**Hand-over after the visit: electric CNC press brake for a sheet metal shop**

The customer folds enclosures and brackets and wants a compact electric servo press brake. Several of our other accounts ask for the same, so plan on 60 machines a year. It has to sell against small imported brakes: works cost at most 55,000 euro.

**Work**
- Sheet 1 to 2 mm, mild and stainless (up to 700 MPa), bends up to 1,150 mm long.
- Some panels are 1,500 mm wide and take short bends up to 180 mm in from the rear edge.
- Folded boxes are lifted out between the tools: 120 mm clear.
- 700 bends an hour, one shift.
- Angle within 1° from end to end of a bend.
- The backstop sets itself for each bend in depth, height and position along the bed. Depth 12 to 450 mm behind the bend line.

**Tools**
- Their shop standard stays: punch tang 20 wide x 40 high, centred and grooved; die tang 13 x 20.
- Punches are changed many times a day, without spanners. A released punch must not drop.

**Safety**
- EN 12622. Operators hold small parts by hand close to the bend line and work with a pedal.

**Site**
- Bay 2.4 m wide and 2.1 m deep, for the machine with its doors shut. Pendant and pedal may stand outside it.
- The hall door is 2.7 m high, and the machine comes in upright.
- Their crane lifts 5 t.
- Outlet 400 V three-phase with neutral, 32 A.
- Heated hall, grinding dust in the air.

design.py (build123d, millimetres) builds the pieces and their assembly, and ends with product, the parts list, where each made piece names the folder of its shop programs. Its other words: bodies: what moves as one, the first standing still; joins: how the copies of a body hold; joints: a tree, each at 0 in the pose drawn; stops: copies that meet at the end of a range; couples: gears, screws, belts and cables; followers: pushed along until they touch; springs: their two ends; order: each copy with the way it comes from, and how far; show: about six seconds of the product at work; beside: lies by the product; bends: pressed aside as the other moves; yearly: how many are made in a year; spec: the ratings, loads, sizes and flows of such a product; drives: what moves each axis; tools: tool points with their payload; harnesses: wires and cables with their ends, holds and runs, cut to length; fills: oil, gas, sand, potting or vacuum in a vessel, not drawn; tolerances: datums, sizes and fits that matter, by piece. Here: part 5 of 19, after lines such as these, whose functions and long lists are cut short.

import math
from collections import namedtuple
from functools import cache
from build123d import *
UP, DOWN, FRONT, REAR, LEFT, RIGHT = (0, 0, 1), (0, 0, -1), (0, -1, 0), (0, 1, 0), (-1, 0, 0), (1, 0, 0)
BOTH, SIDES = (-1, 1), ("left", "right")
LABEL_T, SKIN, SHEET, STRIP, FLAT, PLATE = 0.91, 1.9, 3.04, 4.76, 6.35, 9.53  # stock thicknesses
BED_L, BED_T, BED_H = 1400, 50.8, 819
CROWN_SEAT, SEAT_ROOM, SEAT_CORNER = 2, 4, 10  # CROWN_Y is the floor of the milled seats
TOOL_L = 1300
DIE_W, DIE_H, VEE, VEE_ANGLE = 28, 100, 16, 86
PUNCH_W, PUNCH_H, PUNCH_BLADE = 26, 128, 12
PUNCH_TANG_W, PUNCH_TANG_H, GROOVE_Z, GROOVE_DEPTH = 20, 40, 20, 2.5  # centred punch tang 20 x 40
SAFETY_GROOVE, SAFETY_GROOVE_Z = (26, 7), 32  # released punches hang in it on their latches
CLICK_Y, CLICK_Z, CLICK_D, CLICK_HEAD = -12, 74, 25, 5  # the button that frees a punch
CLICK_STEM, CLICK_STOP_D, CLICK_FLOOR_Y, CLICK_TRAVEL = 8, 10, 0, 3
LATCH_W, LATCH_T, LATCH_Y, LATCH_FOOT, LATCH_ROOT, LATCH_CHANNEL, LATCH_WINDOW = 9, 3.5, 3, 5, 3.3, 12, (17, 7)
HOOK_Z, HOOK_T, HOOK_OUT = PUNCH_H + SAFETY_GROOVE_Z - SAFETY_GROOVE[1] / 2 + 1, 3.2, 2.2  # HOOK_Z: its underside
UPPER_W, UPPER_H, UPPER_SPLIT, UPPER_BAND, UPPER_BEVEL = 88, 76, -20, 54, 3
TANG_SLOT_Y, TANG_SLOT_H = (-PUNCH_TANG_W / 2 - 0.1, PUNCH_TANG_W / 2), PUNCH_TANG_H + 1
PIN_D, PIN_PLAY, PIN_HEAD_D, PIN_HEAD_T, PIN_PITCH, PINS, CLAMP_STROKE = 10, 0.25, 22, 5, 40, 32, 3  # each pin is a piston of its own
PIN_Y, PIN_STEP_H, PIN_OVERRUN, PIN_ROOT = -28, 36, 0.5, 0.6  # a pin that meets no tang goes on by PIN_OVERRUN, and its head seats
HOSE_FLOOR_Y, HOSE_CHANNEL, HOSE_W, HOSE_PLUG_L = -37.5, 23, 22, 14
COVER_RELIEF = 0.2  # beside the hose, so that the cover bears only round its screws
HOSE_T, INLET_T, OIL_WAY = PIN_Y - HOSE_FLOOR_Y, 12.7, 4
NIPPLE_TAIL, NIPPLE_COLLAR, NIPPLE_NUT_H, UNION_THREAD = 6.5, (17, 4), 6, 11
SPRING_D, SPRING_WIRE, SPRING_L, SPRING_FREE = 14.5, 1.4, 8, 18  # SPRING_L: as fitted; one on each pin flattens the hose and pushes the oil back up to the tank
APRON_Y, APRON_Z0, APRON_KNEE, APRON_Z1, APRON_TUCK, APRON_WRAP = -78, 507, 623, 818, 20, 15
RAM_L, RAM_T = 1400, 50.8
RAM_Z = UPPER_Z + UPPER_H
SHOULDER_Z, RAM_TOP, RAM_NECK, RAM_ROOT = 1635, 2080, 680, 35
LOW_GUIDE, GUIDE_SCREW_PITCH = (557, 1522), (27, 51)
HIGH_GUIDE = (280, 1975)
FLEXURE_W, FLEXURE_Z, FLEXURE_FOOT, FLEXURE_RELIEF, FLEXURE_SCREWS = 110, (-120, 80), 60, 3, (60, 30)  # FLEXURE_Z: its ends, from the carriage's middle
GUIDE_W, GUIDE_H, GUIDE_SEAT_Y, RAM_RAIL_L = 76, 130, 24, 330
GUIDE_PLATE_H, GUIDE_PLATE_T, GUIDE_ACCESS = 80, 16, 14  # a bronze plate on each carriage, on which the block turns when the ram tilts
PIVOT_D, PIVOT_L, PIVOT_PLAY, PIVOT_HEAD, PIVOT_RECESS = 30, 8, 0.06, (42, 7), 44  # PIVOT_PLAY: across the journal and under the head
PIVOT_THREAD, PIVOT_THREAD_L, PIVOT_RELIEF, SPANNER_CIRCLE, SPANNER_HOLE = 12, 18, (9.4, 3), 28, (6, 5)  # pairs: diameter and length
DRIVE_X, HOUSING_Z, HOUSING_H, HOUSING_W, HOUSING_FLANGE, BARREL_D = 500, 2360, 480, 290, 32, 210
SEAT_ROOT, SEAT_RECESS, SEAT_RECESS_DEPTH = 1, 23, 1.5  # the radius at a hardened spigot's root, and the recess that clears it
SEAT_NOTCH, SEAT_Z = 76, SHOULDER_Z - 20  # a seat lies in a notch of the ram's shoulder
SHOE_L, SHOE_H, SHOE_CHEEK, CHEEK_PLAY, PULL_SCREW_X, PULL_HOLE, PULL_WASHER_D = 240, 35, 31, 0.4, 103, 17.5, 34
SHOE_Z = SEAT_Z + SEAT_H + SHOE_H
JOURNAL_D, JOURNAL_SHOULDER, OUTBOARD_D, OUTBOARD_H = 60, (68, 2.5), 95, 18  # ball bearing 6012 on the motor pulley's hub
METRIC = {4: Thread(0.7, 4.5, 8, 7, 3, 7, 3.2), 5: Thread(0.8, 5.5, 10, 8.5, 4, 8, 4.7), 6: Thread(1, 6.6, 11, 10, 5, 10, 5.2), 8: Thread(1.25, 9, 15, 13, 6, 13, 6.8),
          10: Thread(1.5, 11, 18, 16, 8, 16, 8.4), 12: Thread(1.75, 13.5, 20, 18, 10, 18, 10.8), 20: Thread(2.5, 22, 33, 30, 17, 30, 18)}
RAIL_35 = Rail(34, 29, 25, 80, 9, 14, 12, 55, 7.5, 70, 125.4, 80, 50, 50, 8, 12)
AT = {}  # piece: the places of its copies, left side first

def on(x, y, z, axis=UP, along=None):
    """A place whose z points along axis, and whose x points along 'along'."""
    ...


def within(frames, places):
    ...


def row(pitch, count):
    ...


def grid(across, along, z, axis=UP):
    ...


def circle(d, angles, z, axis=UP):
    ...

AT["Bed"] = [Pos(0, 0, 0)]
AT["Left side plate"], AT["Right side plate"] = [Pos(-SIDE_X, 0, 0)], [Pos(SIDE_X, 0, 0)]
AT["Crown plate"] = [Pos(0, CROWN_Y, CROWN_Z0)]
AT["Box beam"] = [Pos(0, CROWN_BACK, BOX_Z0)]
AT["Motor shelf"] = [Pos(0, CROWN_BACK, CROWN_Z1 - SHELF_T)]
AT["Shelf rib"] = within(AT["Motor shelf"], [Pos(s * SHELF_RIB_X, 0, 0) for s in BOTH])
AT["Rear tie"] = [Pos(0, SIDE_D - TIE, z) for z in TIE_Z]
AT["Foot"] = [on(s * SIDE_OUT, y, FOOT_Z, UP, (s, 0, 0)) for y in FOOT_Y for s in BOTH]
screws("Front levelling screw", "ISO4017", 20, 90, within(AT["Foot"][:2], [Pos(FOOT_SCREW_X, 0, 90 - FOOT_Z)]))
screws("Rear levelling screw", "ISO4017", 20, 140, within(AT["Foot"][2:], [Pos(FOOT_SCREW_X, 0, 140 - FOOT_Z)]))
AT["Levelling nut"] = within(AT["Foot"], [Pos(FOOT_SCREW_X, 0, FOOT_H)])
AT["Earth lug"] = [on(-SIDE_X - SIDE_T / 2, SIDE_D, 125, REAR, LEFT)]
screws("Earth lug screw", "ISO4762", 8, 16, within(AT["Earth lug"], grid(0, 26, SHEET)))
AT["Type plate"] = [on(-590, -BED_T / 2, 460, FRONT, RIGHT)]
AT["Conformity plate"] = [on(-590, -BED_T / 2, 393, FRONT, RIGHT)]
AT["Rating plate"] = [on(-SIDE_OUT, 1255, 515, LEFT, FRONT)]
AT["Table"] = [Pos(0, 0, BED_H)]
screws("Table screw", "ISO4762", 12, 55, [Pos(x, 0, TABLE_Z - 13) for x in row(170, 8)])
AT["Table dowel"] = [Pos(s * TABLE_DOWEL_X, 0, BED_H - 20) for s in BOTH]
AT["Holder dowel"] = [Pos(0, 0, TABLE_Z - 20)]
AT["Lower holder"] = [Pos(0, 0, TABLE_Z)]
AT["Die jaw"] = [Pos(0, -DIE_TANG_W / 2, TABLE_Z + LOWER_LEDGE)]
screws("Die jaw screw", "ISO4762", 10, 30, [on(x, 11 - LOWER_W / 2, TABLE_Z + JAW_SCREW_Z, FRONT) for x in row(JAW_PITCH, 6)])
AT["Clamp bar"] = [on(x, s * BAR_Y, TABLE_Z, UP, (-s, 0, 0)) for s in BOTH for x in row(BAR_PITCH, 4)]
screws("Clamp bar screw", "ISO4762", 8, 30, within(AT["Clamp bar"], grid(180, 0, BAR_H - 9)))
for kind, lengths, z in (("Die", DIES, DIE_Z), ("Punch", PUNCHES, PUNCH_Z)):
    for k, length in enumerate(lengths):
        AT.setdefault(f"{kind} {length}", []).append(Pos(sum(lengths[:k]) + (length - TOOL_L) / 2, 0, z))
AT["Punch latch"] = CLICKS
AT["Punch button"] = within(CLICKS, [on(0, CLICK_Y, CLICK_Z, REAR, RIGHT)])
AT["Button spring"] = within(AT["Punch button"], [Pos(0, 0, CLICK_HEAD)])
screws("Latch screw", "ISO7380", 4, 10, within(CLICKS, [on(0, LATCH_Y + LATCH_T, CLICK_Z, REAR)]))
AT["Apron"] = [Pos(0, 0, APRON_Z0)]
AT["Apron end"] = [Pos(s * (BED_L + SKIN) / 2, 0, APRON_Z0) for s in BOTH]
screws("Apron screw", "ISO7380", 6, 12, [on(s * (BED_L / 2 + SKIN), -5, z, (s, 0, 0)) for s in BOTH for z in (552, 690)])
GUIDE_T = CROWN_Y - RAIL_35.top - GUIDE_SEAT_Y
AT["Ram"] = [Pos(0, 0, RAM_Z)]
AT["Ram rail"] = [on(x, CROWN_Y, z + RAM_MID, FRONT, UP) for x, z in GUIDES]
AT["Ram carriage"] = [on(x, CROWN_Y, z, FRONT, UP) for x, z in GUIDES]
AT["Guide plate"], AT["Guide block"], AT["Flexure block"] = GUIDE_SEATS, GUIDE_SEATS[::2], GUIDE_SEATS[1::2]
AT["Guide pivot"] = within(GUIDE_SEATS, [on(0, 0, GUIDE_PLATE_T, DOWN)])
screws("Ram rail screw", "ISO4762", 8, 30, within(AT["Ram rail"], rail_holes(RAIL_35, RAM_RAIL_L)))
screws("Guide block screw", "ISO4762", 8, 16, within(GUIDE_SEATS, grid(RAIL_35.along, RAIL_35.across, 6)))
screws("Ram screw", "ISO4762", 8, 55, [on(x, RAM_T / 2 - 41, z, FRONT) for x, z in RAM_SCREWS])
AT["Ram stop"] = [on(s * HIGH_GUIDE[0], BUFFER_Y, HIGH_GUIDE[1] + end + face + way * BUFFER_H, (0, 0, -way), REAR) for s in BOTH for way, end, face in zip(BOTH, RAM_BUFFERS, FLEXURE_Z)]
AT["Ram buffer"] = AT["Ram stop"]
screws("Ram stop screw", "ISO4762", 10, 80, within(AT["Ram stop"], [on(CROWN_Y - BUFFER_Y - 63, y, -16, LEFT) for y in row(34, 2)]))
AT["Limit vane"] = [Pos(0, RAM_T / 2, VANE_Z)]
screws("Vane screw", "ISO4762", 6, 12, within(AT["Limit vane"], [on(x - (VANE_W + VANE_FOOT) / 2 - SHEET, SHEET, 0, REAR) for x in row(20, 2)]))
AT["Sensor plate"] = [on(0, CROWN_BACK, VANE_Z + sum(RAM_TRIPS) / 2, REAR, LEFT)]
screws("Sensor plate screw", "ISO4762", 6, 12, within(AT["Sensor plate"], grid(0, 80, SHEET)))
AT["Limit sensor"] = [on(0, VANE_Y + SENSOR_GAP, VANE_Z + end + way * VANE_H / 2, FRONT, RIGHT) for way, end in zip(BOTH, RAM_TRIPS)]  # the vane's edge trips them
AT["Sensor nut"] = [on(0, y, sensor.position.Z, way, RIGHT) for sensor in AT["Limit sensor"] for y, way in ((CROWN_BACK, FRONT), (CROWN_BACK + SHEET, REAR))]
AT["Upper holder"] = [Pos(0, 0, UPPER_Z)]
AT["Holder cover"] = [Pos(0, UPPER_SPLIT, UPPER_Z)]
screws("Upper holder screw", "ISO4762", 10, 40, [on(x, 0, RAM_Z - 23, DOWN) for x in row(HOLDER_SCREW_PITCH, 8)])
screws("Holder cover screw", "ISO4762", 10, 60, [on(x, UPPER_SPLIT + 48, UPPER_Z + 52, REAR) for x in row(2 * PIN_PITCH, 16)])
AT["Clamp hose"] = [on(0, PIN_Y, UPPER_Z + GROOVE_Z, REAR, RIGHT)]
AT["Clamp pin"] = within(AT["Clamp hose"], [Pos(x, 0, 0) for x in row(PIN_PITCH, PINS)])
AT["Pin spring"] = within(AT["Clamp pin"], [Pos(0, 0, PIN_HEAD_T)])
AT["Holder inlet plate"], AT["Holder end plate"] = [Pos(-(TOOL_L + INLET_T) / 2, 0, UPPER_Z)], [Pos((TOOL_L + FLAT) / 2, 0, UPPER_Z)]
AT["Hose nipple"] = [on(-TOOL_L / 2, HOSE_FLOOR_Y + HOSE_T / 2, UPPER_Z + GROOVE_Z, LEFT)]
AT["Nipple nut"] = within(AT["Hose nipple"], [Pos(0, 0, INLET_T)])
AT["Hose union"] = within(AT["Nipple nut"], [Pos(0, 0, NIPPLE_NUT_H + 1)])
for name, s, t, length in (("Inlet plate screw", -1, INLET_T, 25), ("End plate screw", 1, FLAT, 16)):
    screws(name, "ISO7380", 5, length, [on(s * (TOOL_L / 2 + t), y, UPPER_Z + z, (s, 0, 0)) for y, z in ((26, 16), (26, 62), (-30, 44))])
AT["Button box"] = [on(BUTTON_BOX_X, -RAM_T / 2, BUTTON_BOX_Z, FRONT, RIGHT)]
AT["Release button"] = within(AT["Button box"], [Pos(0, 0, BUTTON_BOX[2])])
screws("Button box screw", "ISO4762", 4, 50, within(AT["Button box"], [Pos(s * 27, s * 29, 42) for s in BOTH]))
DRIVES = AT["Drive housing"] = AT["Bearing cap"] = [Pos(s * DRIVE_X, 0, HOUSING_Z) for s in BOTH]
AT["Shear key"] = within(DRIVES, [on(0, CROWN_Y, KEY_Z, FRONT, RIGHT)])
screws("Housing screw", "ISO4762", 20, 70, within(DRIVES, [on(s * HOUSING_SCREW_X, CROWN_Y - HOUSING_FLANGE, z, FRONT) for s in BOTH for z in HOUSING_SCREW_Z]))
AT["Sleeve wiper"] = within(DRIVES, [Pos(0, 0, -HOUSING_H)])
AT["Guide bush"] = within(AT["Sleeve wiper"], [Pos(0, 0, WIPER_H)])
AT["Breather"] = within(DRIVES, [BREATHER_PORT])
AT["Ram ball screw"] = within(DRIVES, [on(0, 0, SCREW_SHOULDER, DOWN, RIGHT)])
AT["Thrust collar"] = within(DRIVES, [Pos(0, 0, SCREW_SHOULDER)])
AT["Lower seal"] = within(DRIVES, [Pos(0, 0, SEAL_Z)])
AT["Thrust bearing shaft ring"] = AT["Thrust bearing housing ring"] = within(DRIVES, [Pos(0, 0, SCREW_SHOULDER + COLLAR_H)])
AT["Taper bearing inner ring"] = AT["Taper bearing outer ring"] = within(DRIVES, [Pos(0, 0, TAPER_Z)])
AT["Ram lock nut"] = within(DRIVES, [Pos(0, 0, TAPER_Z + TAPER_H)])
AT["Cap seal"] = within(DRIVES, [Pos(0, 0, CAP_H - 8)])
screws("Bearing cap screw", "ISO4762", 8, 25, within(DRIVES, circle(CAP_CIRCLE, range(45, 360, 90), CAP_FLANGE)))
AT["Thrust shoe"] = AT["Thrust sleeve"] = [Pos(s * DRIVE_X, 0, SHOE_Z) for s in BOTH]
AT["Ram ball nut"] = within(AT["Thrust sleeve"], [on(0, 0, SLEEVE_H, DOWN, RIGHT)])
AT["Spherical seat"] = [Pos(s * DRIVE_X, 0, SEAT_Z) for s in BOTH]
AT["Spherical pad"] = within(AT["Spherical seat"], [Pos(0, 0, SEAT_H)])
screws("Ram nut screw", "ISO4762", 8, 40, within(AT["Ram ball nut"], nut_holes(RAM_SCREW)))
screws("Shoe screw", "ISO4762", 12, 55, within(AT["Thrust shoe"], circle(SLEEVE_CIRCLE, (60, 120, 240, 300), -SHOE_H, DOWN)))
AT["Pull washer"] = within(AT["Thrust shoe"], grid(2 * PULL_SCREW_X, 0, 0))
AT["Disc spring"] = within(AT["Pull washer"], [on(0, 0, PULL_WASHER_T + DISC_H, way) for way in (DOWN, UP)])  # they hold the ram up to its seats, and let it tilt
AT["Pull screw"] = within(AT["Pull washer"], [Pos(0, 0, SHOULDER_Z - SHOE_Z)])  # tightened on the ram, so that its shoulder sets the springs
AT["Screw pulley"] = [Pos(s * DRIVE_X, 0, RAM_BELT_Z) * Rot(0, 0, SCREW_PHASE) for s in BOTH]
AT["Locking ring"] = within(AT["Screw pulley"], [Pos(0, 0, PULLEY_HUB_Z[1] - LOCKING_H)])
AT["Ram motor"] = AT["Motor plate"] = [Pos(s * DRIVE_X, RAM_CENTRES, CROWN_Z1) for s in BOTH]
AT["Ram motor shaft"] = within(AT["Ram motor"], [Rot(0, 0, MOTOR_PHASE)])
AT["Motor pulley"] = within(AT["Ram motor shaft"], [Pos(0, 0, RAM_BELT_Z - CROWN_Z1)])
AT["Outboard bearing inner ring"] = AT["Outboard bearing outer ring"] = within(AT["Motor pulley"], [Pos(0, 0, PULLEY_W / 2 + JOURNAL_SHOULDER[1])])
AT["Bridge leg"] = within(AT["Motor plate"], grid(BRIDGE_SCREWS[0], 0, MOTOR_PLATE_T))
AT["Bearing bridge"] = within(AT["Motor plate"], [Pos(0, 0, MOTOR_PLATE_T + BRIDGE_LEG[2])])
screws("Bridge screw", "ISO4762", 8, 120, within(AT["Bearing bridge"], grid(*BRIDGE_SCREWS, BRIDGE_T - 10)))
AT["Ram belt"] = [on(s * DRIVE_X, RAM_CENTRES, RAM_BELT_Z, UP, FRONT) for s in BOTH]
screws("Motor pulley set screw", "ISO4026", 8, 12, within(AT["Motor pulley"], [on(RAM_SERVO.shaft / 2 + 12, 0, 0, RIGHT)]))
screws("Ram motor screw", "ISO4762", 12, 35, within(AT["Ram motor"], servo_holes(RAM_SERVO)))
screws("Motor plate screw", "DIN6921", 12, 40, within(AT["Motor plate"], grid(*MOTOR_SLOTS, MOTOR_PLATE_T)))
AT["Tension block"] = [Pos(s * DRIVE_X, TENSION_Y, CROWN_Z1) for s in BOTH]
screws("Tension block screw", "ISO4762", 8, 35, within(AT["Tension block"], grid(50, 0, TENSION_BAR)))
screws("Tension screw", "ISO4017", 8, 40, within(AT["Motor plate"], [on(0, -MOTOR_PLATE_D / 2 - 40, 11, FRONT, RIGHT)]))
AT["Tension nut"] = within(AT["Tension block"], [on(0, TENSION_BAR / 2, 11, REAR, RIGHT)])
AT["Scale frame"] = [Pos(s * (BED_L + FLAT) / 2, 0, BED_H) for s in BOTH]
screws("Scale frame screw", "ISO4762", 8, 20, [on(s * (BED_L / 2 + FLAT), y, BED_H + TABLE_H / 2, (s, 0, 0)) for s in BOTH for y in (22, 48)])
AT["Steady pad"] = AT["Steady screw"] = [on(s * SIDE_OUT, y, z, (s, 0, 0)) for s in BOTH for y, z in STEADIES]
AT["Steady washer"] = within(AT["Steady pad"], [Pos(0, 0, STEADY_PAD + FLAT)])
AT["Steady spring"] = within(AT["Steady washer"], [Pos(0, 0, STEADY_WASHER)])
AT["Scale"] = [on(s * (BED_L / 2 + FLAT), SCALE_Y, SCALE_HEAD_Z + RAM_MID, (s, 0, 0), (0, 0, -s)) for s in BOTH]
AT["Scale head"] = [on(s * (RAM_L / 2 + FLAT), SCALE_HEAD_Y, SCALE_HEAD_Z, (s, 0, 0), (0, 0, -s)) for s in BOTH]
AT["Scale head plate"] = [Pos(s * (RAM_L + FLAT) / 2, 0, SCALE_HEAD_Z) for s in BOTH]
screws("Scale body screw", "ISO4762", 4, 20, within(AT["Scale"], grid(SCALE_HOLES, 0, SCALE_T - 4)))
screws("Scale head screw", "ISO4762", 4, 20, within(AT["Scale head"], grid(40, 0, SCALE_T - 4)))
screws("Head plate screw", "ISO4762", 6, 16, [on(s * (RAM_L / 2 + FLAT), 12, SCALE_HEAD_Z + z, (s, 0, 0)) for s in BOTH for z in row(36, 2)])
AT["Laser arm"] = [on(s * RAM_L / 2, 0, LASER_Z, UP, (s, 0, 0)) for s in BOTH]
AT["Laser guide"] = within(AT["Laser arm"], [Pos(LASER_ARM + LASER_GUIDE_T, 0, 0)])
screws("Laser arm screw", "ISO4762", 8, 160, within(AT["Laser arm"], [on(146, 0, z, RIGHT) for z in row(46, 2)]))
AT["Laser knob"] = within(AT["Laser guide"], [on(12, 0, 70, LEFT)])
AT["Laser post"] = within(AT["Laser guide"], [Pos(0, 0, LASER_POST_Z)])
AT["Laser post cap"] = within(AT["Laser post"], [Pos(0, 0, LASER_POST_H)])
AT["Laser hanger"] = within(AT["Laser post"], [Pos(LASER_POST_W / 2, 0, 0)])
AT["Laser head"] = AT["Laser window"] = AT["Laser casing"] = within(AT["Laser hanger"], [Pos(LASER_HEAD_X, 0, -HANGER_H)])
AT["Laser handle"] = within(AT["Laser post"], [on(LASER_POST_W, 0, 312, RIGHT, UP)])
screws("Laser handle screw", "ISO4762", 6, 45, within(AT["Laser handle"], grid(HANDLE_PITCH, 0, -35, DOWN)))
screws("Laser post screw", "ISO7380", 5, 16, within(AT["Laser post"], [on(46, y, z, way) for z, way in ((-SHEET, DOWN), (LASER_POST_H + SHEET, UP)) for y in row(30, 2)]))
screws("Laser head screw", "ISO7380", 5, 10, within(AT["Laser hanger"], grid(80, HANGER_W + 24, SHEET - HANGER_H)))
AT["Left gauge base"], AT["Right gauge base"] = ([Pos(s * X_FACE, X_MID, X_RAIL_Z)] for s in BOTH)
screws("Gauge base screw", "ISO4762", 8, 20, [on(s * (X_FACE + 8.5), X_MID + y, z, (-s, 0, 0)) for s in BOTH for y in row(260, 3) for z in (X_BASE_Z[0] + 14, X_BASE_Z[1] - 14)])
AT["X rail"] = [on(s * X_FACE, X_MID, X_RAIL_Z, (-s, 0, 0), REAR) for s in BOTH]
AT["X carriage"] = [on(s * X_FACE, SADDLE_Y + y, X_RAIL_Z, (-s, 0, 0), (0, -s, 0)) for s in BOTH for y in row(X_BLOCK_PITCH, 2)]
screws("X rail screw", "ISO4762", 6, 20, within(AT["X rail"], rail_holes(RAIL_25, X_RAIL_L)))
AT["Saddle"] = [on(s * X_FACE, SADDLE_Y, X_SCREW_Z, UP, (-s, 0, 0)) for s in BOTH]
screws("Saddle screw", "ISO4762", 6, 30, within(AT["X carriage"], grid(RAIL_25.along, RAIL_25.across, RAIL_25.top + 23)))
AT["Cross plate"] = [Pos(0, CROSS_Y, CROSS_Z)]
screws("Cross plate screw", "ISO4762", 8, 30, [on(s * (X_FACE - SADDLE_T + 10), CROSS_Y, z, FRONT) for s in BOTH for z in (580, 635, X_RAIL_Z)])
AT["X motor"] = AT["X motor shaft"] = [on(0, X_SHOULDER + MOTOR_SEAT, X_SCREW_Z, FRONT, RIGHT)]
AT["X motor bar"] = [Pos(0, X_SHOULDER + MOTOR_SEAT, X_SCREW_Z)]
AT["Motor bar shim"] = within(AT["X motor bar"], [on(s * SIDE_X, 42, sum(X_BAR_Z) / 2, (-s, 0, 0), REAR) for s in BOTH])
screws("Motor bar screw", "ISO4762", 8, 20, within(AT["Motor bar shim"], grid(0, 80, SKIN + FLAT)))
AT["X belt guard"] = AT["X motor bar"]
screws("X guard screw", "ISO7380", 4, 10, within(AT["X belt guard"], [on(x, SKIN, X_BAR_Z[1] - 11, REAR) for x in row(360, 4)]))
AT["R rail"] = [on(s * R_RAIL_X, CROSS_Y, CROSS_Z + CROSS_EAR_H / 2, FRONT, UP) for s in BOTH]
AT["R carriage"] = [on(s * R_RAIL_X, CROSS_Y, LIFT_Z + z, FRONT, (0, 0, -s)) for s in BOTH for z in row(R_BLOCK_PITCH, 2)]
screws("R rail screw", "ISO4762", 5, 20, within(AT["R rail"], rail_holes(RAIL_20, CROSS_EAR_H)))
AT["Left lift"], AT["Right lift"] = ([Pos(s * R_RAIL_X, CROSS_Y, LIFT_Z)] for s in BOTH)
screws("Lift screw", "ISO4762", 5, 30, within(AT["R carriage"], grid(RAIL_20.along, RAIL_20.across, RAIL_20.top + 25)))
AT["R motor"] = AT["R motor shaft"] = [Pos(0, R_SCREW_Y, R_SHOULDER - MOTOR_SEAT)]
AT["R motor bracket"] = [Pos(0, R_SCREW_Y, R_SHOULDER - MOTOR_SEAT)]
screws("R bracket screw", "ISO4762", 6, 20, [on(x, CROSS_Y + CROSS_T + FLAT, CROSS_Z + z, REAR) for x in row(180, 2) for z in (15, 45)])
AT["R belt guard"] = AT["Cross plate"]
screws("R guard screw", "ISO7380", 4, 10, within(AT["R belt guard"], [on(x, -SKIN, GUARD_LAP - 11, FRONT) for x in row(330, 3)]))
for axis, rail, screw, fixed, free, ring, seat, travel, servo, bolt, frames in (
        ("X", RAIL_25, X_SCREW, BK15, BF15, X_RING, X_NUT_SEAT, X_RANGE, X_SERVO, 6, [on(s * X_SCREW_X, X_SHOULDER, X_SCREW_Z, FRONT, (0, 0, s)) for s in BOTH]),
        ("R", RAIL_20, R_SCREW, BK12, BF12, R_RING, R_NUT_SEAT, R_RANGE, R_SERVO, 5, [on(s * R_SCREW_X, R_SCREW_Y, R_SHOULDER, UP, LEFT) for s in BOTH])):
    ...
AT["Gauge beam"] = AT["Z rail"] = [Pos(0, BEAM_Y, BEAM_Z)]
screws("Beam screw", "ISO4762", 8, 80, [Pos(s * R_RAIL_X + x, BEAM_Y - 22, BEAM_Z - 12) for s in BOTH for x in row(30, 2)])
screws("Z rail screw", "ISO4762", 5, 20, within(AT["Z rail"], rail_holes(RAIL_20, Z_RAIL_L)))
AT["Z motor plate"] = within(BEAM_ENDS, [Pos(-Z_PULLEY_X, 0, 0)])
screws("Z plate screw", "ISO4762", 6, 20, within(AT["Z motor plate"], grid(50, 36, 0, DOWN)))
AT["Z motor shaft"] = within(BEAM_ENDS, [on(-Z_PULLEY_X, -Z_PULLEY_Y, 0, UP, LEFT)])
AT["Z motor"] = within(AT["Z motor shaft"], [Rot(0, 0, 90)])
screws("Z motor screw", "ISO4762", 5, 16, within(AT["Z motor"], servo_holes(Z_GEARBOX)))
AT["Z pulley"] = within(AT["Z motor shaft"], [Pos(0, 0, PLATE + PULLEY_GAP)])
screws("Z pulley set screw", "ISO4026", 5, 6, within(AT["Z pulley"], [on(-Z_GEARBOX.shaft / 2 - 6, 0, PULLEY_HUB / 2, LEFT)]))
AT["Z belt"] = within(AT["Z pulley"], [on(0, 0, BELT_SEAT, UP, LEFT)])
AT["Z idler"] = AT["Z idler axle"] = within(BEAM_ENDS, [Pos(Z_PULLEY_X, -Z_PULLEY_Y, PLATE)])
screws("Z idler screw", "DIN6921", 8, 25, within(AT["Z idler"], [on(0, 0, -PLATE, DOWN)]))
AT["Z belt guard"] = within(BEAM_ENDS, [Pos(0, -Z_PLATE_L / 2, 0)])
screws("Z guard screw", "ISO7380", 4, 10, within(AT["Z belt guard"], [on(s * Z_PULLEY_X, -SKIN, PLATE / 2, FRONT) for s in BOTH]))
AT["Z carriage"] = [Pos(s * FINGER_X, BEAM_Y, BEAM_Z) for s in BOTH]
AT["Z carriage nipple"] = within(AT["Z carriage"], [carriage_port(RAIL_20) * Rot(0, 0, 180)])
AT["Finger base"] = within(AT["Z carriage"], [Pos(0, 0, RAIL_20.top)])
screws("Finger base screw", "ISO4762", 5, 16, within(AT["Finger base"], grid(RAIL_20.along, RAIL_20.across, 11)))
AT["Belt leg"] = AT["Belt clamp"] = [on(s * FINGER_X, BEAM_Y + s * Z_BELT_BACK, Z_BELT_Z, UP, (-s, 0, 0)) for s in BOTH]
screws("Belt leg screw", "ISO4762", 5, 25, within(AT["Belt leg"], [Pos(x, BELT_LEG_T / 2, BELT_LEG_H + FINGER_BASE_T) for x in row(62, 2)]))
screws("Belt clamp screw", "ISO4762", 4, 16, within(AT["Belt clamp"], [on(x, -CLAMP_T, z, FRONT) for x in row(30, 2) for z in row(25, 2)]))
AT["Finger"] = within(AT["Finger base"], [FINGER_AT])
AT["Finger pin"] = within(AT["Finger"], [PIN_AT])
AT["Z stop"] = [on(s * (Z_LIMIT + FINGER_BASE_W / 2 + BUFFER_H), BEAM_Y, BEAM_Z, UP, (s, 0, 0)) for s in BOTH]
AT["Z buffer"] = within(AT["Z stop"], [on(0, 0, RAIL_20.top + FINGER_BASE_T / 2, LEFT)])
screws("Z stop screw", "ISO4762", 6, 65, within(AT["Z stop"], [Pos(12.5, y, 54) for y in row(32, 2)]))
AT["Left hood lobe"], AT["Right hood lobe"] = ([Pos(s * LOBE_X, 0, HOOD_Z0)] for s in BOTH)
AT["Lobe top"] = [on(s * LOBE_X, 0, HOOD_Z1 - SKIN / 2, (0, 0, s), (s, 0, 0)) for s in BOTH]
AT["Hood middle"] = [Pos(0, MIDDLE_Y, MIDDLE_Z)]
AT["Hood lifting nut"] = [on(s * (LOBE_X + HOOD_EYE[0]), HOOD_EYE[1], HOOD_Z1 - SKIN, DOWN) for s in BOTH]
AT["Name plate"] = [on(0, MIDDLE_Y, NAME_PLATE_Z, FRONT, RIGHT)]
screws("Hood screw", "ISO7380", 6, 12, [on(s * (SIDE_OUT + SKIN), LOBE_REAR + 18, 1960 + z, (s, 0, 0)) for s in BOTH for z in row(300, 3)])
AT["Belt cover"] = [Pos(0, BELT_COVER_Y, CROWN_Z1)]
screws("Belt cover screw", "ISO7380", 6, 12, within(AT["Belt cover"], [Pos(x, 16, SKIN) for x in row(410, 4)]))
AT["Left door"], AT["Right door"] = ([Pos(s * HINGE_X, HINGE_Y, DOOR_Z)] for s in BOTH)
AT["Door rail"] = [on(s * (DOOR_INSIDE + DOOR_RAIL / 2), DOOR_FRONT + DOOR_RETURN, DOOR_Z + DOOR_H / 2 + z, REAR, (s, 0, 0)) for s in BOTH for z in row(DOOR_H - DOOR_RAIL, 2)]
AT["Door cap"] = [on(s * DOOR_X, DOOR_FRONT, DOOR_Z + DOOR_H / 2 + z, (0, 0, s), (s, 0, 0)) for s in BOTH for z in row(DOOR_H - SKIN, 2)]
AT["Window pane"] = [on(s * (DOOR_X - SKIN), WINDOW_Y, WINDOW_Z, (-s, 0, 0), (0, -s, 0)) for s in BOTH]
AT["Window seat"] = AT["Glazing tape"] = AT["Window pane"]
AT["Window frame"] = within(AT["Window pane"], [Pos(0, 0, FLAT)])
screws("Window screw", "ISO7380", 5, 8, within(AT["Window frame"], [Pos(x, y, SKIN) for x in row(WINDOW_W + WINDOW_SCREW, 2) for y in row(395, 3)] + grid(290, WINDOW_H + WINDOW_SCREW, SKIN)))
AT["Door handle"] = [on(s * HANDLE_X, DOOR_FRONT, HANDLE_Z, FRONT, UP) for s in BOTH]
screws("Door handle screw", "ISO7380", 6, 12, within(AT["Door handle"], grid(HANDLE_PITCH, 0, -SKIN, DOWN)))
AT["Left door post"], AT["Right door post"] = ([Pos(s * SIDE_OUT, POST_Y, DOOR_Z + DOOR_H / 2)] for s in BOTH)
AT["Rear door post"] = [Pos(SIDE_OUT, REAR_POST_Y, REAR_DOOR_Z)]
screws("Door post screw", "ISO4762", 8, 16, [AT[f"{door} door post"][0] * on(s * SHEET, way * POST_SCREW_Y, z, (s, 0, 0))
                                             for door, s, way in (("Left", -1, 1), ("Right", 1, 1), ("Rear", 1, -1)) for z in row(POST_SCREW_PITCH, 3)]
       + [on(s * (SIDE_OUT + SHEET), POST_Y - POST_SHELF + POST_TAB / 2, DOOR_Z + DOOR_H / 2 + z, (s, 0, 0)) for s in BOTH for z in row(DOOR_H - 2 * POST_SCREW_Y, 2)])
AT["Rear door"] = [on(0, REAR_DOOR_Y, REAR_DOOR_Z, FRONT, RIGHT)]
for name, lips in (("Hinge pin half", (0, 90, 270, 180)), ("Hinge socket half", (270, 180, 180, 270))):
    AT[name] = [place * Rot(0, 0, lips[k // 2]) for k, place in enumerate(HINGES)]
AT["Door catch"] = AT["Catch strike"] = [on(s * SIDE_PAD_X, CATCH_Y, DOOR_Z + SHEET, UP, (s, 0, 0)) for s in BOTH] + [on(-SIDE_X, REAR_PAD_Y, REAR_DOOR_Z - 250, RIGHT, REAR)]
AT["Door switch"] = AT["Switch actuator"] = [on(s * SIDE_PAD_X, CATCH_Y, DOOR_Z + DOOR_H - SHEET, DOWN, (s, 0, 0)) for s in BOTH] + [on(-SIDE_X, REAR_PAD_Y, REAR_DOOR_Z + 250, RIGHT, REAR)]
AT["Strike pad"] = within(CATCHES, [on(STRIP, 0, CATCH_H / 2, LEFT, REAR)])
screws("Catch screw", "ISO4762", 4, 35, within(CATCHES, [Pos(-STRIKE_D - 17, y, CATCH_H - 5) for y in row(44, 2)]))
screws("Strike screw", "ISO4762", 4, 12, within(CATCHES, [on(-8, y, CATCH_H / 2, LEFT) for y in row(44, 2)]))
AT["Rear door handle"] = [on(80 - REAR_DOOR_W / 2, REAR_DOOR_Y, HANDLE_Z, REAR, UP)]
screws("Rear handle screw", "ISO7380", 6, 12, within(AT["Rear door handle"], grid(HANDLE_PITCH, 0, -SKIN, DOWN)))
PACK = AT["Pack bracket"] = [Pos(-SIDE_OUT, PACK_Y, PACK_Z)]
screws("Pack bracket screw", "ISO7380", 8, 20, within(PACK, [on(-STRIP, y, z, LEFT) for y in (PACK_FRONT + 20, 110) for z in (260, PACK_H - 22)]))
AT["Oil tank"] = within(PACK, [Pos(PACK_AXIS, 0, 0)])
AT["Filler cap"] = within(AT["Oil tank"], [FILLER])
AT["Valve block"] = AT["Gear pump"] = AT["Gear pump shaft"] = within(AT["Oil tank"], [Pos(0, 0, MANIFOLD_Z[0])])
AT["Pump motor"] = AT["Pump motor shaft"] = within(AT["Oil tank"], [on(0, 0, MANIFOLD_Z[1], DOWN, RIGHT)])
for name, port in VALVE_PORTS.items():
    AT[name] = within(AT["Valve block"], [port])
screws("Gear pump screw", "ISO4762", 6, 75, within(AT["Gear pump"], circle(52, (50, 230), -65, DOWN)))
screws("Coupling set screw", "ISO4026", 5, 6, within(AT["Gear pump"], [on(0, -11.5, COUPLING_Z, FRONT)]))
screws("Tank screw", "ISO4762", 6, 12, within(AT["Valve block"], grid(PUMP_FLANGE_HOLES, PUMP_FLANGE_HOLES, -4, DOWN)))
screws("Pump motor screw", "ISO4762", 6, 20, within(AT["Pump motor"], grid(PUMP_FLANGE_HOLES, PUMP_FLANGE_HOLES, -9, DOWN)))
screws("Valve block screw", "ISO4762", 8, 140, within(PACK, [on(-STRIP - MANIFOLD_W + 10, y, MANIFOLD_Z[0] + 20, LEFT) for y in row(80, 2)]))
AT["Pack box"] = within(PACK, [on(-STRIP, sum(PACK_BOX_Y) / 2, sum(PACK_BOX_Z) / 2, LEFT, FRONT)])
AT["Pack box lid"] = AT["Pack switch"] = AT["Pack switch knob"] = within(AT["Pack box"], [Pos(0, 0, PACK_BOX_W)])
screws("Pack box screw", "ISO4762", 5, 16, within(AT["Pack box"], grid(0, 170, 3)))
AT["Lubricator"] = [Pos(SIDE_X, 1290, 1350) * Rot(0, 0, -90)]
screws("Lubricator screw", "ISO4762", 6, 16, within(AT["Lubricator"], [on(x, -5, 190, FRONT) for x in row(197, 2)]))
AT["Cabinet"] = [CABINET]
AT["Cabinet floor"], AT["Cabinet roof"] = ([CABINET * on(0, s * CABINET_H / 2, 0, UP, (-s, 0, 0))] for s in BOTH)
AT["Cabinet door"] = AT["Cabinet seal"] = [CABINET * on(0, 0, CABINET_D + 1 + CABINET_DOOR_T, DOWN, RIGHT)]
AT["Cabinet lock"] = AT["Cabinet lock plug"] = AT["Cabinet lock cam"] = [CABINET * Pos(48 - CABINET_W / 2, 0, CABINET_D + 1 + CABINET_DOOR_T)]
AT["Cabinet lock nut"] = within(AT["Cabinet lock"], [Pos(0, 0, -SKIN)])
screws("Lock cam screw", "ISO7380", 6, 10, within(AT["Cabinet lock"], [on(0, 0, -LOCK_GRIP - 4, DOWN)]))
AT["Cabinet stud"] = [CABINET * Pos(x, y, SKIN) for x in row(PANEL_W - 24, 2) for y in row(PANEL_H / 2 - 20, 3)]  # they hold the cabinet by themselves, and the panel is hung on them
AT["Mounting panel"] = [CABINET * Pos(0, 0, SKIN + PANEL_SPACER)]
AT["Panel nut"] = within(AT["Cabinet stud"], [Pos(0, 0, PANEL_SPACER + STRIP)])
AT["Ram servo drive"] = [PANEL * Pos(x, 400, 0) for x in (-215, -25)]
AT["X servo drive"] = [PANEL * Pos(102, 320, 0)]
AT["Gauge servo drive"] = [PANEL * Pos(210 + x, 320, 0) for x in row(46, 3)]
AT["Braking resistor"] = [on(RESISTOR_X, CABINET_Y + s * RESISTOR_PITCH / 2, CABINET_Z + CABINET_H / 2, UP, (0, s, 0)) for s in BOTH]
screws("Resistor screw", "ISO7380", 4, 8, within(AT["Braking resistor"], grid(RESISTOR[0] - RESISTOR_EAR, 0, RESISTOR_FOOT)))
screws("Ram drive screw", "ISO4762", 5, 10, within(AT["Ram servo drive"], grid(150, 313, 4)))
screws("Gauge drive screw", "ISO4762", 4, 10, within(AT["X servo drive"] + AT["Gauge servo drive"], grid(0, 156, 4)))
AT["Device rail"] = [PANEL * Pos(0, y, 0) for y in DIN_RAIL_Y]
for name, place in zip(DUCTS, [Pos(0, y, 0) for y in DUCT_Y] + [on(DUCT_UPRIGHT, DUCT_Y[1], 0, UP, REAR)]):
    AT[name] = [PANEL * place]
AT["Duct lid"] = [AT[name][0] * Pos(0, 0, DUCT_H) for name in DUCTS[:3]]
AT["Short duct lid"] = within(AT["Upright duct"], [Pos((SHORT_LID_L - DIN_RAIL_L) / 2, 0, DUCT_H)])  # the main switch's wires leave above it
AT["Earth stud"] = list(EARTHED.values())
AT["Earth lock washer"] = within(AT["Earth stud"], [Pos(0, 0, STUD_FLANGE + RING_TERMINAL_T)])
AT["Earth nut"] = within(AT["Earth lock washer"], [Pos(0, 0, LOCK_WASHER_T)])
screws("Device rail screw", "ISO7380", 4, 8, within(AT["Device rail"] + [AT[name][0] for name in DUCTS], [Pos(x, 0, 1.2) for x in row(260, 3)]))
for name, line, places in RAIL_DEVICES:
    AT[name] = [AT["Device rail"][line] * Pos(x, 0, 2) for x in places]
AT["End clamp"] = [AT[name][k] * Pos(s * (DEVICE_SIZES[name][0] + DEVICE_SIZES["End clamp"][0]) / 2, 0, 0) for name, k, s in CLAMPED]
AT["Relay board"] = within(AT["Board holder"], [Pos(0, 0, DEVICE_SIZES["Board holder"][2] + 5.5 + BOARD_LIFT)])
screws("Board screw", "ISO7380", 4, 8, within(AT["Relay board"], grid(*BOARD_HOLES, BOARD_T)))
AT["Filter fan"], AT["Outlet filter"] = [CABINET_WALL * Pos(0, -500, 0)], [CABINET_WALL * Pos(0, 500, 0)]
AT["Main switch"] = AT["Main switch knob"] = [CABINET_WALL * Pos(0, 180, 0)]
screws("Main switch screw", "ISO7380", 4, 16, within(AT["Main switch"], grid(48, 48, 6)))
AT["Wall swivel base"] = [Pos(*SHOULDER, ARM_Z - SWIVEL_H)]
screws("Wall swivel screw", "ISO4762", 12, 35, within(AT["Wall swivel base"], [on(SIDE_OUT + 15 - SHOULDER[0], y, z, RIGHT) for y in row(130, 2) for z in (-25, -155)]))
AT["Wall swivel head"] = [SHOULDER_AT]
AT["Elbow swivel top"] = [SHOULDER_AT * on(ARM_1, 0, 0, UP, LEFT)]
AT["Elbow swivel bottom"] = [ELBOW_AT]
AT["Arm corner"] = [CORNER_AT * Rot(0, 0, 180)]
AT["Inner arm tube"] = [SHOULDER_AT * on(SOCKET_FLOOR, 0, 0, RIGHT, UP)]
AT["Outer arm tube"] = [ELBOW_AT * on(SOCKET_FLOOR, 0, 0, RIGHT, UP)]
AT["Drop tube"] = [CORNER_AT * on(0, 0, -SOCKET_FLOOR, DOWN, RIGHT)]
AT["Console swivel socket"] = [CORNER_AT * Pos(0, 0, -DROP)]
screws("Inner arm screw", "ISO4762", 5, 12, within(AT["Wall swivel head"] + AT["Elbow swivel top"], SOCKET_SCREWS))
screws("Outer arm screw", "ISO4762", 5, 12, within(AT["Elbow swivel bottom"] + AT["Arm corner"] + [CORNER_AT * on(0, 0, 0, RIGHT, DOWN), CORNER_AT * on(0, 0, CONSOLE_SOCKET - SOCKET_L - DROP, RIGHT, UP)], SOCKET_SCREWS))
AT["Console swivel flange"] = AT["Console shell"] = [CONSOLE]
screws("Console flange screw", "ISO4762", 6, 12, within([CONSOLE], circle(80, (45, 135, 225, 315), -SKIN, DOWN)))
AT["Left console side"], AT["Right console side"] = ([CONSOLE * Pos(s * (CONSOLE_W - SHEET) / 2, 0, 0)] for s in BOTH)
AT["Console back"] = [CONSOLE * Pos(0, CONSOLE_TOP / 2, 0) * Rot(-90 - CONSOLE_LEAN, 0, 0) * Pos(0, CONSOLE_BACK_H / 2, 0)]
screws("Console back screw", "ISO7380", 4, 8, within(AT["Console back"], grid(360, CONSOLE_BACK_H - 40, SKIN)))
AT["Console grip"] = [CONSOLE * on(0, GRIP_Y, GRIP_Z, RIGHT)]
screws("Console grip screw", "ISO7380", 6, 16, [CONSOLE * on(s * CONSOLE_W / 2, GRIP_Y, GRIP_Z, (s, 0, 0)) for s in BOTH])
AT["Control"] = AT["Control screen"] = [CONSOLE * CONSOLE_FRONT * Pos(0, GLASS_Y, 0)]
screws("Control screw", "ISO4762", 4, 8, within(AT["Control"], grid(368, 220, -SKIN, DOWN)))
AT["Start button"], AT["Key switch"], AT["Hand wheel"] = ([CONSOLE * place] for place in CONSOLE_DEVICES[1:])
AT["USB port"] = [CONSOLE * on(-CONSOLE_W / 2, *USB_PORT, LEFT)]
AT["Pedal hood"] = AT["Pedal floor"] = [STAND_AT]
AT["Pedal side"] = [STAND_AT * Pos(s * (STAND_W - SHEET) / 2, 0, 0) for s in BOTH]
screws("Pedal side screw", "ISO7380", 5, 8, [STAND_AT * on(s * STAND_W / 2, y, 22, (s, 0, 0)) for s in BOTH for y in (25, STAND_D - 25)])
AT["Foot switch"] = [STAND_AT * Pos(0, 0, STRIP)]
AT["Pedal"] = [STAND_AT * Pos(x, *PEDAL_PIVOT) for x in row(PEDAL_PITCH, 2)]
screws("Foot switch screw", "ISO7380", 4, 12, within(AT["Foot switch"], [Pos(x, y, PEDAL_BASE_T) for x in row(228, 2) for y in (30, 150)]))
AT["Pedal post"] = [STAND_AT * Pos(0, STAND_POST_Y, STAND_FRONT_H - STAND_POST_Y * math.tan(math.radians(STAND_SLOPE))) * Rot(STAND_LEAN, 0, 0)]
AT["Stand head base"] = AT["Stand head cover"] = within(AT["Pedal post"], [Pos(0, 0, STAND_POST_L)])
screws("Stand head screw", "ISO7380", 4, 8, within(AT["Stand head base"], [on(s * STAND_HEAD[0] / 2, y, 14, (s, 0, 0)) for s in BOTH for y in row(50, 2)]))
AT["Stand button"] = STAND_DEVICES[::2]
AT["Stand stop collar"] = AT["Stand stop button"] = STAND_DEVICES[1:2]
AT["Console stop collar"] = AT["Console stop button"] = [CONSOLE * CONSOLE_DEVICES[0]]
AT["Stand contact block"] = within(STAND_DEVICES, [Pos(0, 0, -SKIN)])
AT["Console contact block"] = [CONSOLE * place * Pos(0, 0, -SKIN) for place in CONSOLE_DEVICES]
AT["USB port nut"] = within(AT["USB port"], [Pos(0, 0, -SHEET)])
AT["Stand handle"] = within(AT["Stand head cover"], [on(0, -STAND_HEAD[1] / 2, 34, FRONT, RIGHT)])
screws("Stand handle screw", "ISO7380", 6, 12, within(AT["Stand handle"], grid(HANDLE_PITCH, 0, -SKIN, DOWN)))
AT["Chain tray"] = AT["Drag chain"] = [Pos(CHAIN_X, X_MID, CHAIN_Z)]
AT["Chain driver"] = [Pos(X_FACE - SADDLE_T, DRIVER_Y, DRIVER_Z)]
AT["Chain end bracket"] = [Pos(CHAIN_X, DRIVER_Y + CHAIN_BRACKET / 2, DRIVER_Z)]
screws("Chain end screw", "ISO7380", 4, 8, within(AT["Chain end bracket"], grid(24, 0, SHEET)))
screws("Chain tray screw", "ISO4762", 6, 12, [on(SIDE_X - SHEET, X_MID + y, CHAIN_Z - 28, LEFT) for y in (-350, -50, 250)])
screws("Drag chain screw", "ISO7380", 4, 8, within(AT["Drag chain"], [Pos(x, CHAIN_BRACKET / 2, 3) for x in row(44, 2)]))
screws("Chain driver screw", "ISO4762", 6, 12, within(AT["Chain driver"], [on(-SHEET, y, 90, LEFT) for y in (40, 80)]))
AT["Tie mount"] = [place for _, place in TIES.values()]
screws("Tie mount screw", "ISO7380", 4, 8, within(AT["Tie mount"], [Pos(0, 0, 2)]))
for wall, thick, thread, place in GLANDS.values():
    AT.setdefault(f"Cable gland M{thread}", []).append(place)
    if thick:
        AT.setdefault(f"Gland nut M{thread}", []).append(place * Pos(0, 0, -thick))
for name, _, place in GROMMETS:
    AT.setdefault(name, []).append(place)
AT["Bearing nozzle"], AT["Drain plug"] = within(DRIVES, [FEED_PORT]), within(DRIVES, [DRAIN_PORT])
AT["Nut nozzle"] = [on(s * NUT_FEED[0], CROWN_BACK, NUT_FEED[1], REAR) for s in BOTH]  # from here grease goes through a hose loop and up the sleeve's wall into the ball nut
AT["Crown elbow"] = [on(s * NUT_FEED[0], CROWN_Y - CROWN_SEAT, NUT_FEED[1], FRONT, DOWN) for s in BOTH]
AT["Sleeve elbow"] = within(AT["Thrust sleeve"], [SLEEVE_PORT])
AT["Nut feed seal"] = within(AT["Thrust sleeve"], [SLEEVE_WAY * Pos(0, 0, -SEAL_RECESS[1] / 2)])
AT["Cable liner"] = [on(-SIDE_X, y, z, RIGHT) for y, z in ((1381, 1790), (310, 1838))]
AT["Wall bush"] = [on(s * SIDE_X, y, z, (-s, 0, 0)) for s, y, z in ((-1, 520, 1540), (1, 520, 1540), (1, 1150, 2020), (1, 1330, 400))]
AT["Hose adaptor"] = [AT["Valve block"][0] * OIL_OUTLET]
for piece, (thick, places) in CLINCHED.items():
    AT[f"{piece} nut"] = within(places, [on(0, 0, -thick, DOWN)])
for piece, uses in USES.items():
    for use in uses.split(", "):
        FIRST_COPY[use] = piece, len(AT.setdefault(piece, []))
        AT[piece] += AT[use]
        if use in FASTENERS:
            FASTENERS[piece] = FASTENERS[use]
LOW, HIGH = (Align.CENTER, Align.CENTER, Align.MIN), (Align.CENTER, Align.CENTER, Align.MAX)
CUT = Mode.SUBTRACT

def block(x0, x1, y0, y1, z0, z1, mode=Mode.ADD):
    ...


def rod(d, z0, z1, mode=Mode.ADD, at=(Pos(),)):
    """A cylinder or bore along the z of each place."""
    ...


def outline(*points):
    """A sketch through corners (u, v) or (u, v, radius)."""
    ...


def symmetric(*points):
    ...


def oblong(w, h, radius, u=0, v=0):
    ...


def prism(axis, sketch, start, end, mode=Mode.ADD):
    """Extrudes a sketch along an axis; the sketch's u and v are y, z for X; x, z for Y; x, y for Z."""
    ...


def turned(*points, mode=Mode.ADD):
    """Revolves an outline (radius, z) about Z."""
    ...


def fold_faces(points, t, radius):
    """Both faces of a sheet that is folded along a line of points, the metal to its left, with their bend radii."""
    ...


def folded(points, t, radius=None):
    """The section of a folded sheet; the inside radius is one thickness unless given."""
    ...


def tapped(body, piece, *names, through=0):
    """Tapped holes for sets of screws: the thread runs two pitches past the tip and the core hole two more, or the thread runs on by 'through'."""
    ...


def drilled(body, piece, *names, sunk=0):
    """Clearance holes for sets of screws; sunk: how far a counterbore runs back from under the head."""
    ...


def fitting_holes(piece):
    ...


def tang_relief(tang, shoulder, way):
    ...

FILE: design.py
def punch_profile():
    """The right half, from the tip up to the grooved tang."""
    tang, groove, top = PUNCH_TANG_W / 2, PUNCH_H + GROOVE_Z, PUNCH_H + PUNCH_TANG_H
    point = PUNCH_BLADE / 2 / math.tan(math.radians(VEE_ANGLE / 2))
    return [(0, 0, 0.8), (PUNCH_BLADE / 2, point), (PUNCH_BLADE / 2 - 2, 16, 10), (PUNCH_W / 2, 100), (PUNCH_W / 2, PUNCH_H), *tang_relief(tang, PUNCH_H, 1), (tang, groove - PIN_D / 2),
            (tang - GROOVE_DEPTH, groove - PIN_D / 2 + GROOVE_DEPTH), (tang - GROOVE_DEPTH, groove + PIN_D / 2 - GROOVE_DEPTH), (tang, groove + PIN_D / 2), (tang, top - 2), (tang - 2, top)]


LATCH_WINDOW_Z = HOOK_Z + HOOK_T + 0.1 - LATCH_WINDOW[1] / 2


def make_punch(length):
    """The latch lies in a channel in its back, and the latch's hook reaches forward through the tang."""
    with BuildPart() as punch:
        prism("X", symmetric(*punch_profile()), -length / 2, length / 2)
        for d, floor in ((CLICK_D, CLICK_FLOOR_Y), (CLICK_STEM, LATCH_Y)):
            rod(d, -PUNCH_W, floor, CUT, [on(0, 0, CLICK_Z, REAR)])
        with BuildSketch(Plane.XZ.offset(-LATCH_Y)):
            SlotCenterPoint((0, HOOK_Z), (0, CLICK_Z - LATCH_FOOT), LATCH_CHANNEL)
        extrude(amount=-PUNCH_W, mode=CUT)
        with BuildSketch(Plane.XZ.offset(-LATCH_Y - 1)):
            with Locations((0, LATCH_WINDOW_Z)):
                SlotOverall(*LATCH_WINDOW)
        extrude(amount=PUNCH_W, mode=CUT)
    return punch.part


def make_punch_button():
    """Pressed in to its shoulder, it draws the hook back into the tang, and the punch comes out downward."""
    head, stop, stem, shoulder = CLICK_D / 2 - 0.15, CLICK_STOP_D / 2, CLICK_STEM / 2 - 0.04, CLICK_FLOOR_Y - CLICK_TRAVEL - CLICK_Y
    with BuildPart() as button:
        turned((0, 0), (head - 1, 0), (head, 1), (head, CLICK_HEAD), (stop, CLICK_HEAD), (stop, shoulder), (stem, shoulder), (stem, LATCH_Y - CLICK_Y), (0, LATCH_Y - CLICK_Y))
        tapped(button, "Punch button", "Latch screw")
    return button.part


def make_punch_latch():
    """Its hook is bevelled on top, so that it clicks in as the punch is pushed up into the holder."""
    tip, top, back, foot = -PUNCH_TANG_W / 2 - HOOK_OUT, HOOK_Z + HOOK_T, LATCH_Y + LATCH_T, CLICK_Z - LATCH_FOOT
    with BuildPart() as latch:
        prism("X", outline((LATCH_Y, foot), (back, foot), (back, top), (tip + HOOK_OUT, top), (tip, top - HOOK_OUT), (tip, HOOK_Z), (LATCH_Y, HOOK_Z, LATCH_ROOT)), -LATCH_W / 2, LATCH_W / 2)
        drilled(latch, "Punch latch", "Latch screw")
    return latch.part


PIN_BORES = ((PIN_HEAD_D, PIN_HEAD_T + PIN_OVERRUN), (SPRING_D + 0.5, PIN_HEAD_T + SPRING_L), (PIN_D, TANG_SLOT_Y[0] - PIN_Y))  # for head, spring and pin: diameter and depth


def make_upper_holder():
    with BuildPart() as holder:
        block(-TOOL_L / 2, TOOL_L / 2, UPPER_SPLIT, UPPER_W / 2, 0, UPPER_H)
        block(-TOOL_L / 2, TOOL_L / 2, PIN_Y, UPPER_SPLIT, 0, PIN_STEP_H)
        block(-TOOL_L / 2, TOOL_L / 2, *TANG_SLOT_Y, 0, TANG_SLOT_H, CUT)
        block(-TOOL_L / 2, TOOL_L / 2, *row(SAFETY_GROOVE[0], 2), *(SAFETY_GROOVE_Z + z for z in row(SAFETY_GROOVE[1], 2)), CUT)
        for d, depth in PIN_BORES:
            rod(d, 0, depth, CUT, within([AT["Upper holder"][0].inverse()], AT["Clamp pin"]))
        drilled(holder, "Upper holder", "Upper holder screw", "Holder cover screw", sunk=16)
        tapped(holder, "Upper holder", "End plate screw", "Inlet plate screw")
    return holder.part


def make_holder_cover():
    front, step = -UPPER_W / 2 - UPPER_SPLIT, PIN_Y - COVER_RELIEF - UPPER_SPLIT
    with BuildPart() as cover:
        prism("X", outline((step, 0), (step, PIN_STEP_H + 0.5), (0, PIN_STEP_H + 0.5), (0, UPPER_H), (front + UPPER_BEVEL, UPPER_H), (front + UPPER_BEVEL, UPPER_BAND + UPPER_BEVEL),
                           (front, UPPER_BAND), (front, UPPER_BEVEL), (front + UPPER_BEVEL, 0)), -TOOL_L / 2, TOOL_L / 2)
        block(-TOOL_L / 2, TOOL_L / 2, HOSE_FLOOR_Y - UPPER_SPLIT, 0, GROOVE_Z - HOSE_CHANNEL / 2, GROOVE_Z + HOSE_CHANNEL / 2, CUT)  # channel of the hose
        tapped(cover, "Holder cover", "Holder cover screw", "End plate screw", "Inlet plate screw")
    return cover.part


def holder_plate(t):
    prism("X", oblong(UPPER_W, UPPER_H - 1, 3, 0, UPPER_H / 2), -t / 2, t / 2)


def make_holder_inlet_plate():
    """The hose's nipple is clamped in it between collar and nut."""
    port = within([AT["Holder inlet plate"][0].inverse()], AT["Hose nipple"])
    with BuildPart() as plate:
        holder_plate(INLET_T)
        rod(METRIC[12].clear, 0, INLET_T, CUT, port)
        rod(NIPPLE_COLLAR[0] + 0.5, 0, NIPPLE_COLLAR[1], CUT, port)
        drilled(plate, "Holder inlet plate", "Inlet plate screw")
    return plate.part


def make_holder_end_plate():
    with BuildPart() as plate:
        holder_plate(FLAT)
        drilled(plate, "Holder end plate", "End plate screw")
    return plate.part


def make_clamp_pin():
    r, head, tip = (PIN_D - PIN_PLAY) / 2, (PIN_HEAD_D - PIN_PLAY) / 2, GROOVE_DEPTH - PIN_Y - PUNCH_TANG_W / 2
    with BuildPart() as pin:
        turned((0, 0), (head, 0, 1), (head, PIN_HEAD_T), (r, PIN_HEAD_T, PIN_ROOT), (r, tip - GROOVE_DEPTH + PIN_PLAY / 2), (PIN_D / 2 - GROOVE_DEPTH, tip), (0, tip))
    return pin.part


def make_clamp_spring():
    return make_ring(SPRING_D - 2 * SPRING_WIRE, SPRING_D, SPRING_L)


def make_outboard_ring(seat_d, play):
    """A ring of the ball bearing 6012. The row of balls goes with the inner ring and runs in the groove of the outer one, which floats in its bridge."""
    land, track, (low, high) = 38.7 + play, 44 + play, (OUTBOARD_H / 2 + z for z in row(10 + 2 * play, 2))
    return make_round((seat_d / 2, 0), (land, 0), (land, low), (track, low), (track, high), (land, high), (land, OUTBOARD_H), (seat_d / 2, OUTBOARD_H))


APRON_LINE = [(-BED_T / 2 - 0.5, APRON_Z1 - APRON_Z0), (APRON_Y, APRON_Z1 - APRON_Z0), (APRON_Y, APRON_KNEE - APRON_Z0), (APRON_Y + APRON_TUCK, 0), (-BED_T / 2 - 0.5, 0)]


def make_apron():
    with BuildPart() as apron:
        prism("X", folded(APRON_LINE, SKIN), -BED_L / 2, BED_L / 2)
    return apron.part


def make_apron_end():
    with BuildPart() as end:
        prism("X", outline((APRON_WRAP, APRON_Z1 - APRON_Z0), *fold_faces(APRON_LINE, SKIN, SKIN)[0][1:-1], (APRON_WRAP, 0)), -SKIN / 2, SKIN / 2)
        drilled(end, "Apron end", "Apron screw")
    return end.part

# ================================================================ ram and its drives
def ram_seats():
    """The side, and from and to in x and z, of the seats of the guide blocks and of the lands for the shoes' cheeks; all run out at the top."""
    run_out = SEAT_CORNER + SEAT_ROOM
    seats = [(1, LOW_GUIDE[0], GUIDE_W, LOW_GUIDE[1] - GUIDE_H / 2, SHOULDER_Z), (1, HIGH_GUIDE[0], FLEXURE_W + run_out, HIGH_GUIDE[1] + FLEXURE_Z[0], RAM_TOP),
             *((side, DRIVE_X, SHOE_L, SHOE_Z - SHOE_H - SHOE_CHEEK, SHOULDER_Z) for side in BOTH)]
    return [(side, *(s * x + end for end in row(w + 2 * run_out, 2)), low - SEAT_ROOM - RAM_Z, high + run_out - RAM_Z) for side, x, w, low, high in seats for s in BOTH]


def ram_plate(stock=0):
    """stock lies on the lower edge, the ends and the shoulders."""
    end, shoulder, top = RAM_L / 2 + stock, SHOULDER_Z - RAM_Z + stock, RAM_TOP - RAM_Z
    with BuildPart() as plate:
        prism("Y", symmetric((end, -stock), (end, shoulder), (RAM_NECK / 2, shoulder, RAM_ROOT), (RAM_NECK / 2, top, 20)), -RAM_T / 2, RAM_T / 2)
        rod(80, -RAM_T, RAM_T, CUT, [on(x, 0, top - 100, FRONT) for x in row(280, 2)])  # lifting holes
    return plate.part


def make_ram():
    floor = SEAT_Z - RAM_Z
    with BuildPart() as ram:
        add(ram_plate())
        for s in BOTH:
            prism("Y", oblong(SEAT_NOTCH, SEAT_NOTCH, SEAT_CORNER, s * DRIVE_X, floor + SEAT_NOTCH / 2), -RAM_T, RAM_T, CUT)
        rod(SEAT_RECESS, floor - 12, floor, CUT, grid(2 * DRIVE_X, 0, 0))  # a seat's spigot has room in it, and the seat finds its own place under the screw
        for side, x0, x1, z0, z1 in ram_seats():
            prism("Y", oblong(x1 - x0, z1 - z0, SEAT_CORNER, (x0 + x1) / 2, (z0 + z1) / 2), side * GUIDE_SEAT_Y, side * RAM_T / 2, CUT)
        drilled(ram, "Ram", "Ram screw", sunk=10)
        tapped(ram, "Ram", "Upper holder screw", "Laser arm screw", "Head plate screw", "Button box screw", "Vane screw")
        fitting_holes("Ram")
    return ram.part


def make_guide_plate():
    with BuildPart() as plate:
        Box(GUIDE_PLATE_H, GUIDE_W, GUIDE_PLATE_T, align=LOW)
        rod(PIVOT_D, 0, GUIDE_PLATE_T, CUT)
        rod(PIVOT_RECESS, 0, GUIDE_PLATE_T - PIVOT_L, CUT)  # packed with grease
        drilled(plate, "Guide plate", "Guide block screw", sunk=GUIDE_PLATE_T)
    return plate.part


def make_guide_pivot():
    """It is screwed tight into its block, with thread lock; its head keeps the block on the plate, free to turn, so that a tilt of the ram puts no moment on the carriage."""
    thread, journal, under = PIVOT_THREAD / 2, (PIVOT_D - PIVOT_PLAY) / 2, PIVOT_L + PIVOT_PLAY
    (neck, neck_l), head, top = PIVOT_RELIEF, PIVOT_HEAD[0] / 2, under + PIVOT_HEAD[1]
    with BuildPart() as pivot:
        turned((0, -PIVOT_THREAD_L), (thread - 1, -PIVOT_THREAD_L), (thread, 1 - PIVOT_THREAD_L), (thread, -neck_l), (neck / 2, -neck_l), (neck / 2, 0),
               (journal, 0), (journal, under), (head, under), (head, top), (0, top))
        rod(SPANNER_HOLE[0], -SPANNER_HOLE[1], 0, CUT, circle(SPANNER_CIRCLE, (0, 180), top))  # for a pin spanner
    return pivot.part


def pivot_holes():
    """The pivot's thread, and the holes through which the plate's screws go in."""
    rod(PIVOT_THREAD, 0, GUIDE_T, CUT)
    rod(GUIDE_ACCESS, 0, GUIDE_T, CUT, grid(RAIL_35.along, RAIL_35.across, 0))


def make_guide_block():
    with BuildPart() as guide:
        block(-GUIDE_H / 2, GUIDE_H / 2, -GUIDE_W / 2, GUIDE_W / 2, GUIDE_PLATE_T, GUIDE_T)
        pivot_holes()
        tapped(guide, "Guide block", "Ram screw")
    return guide.part
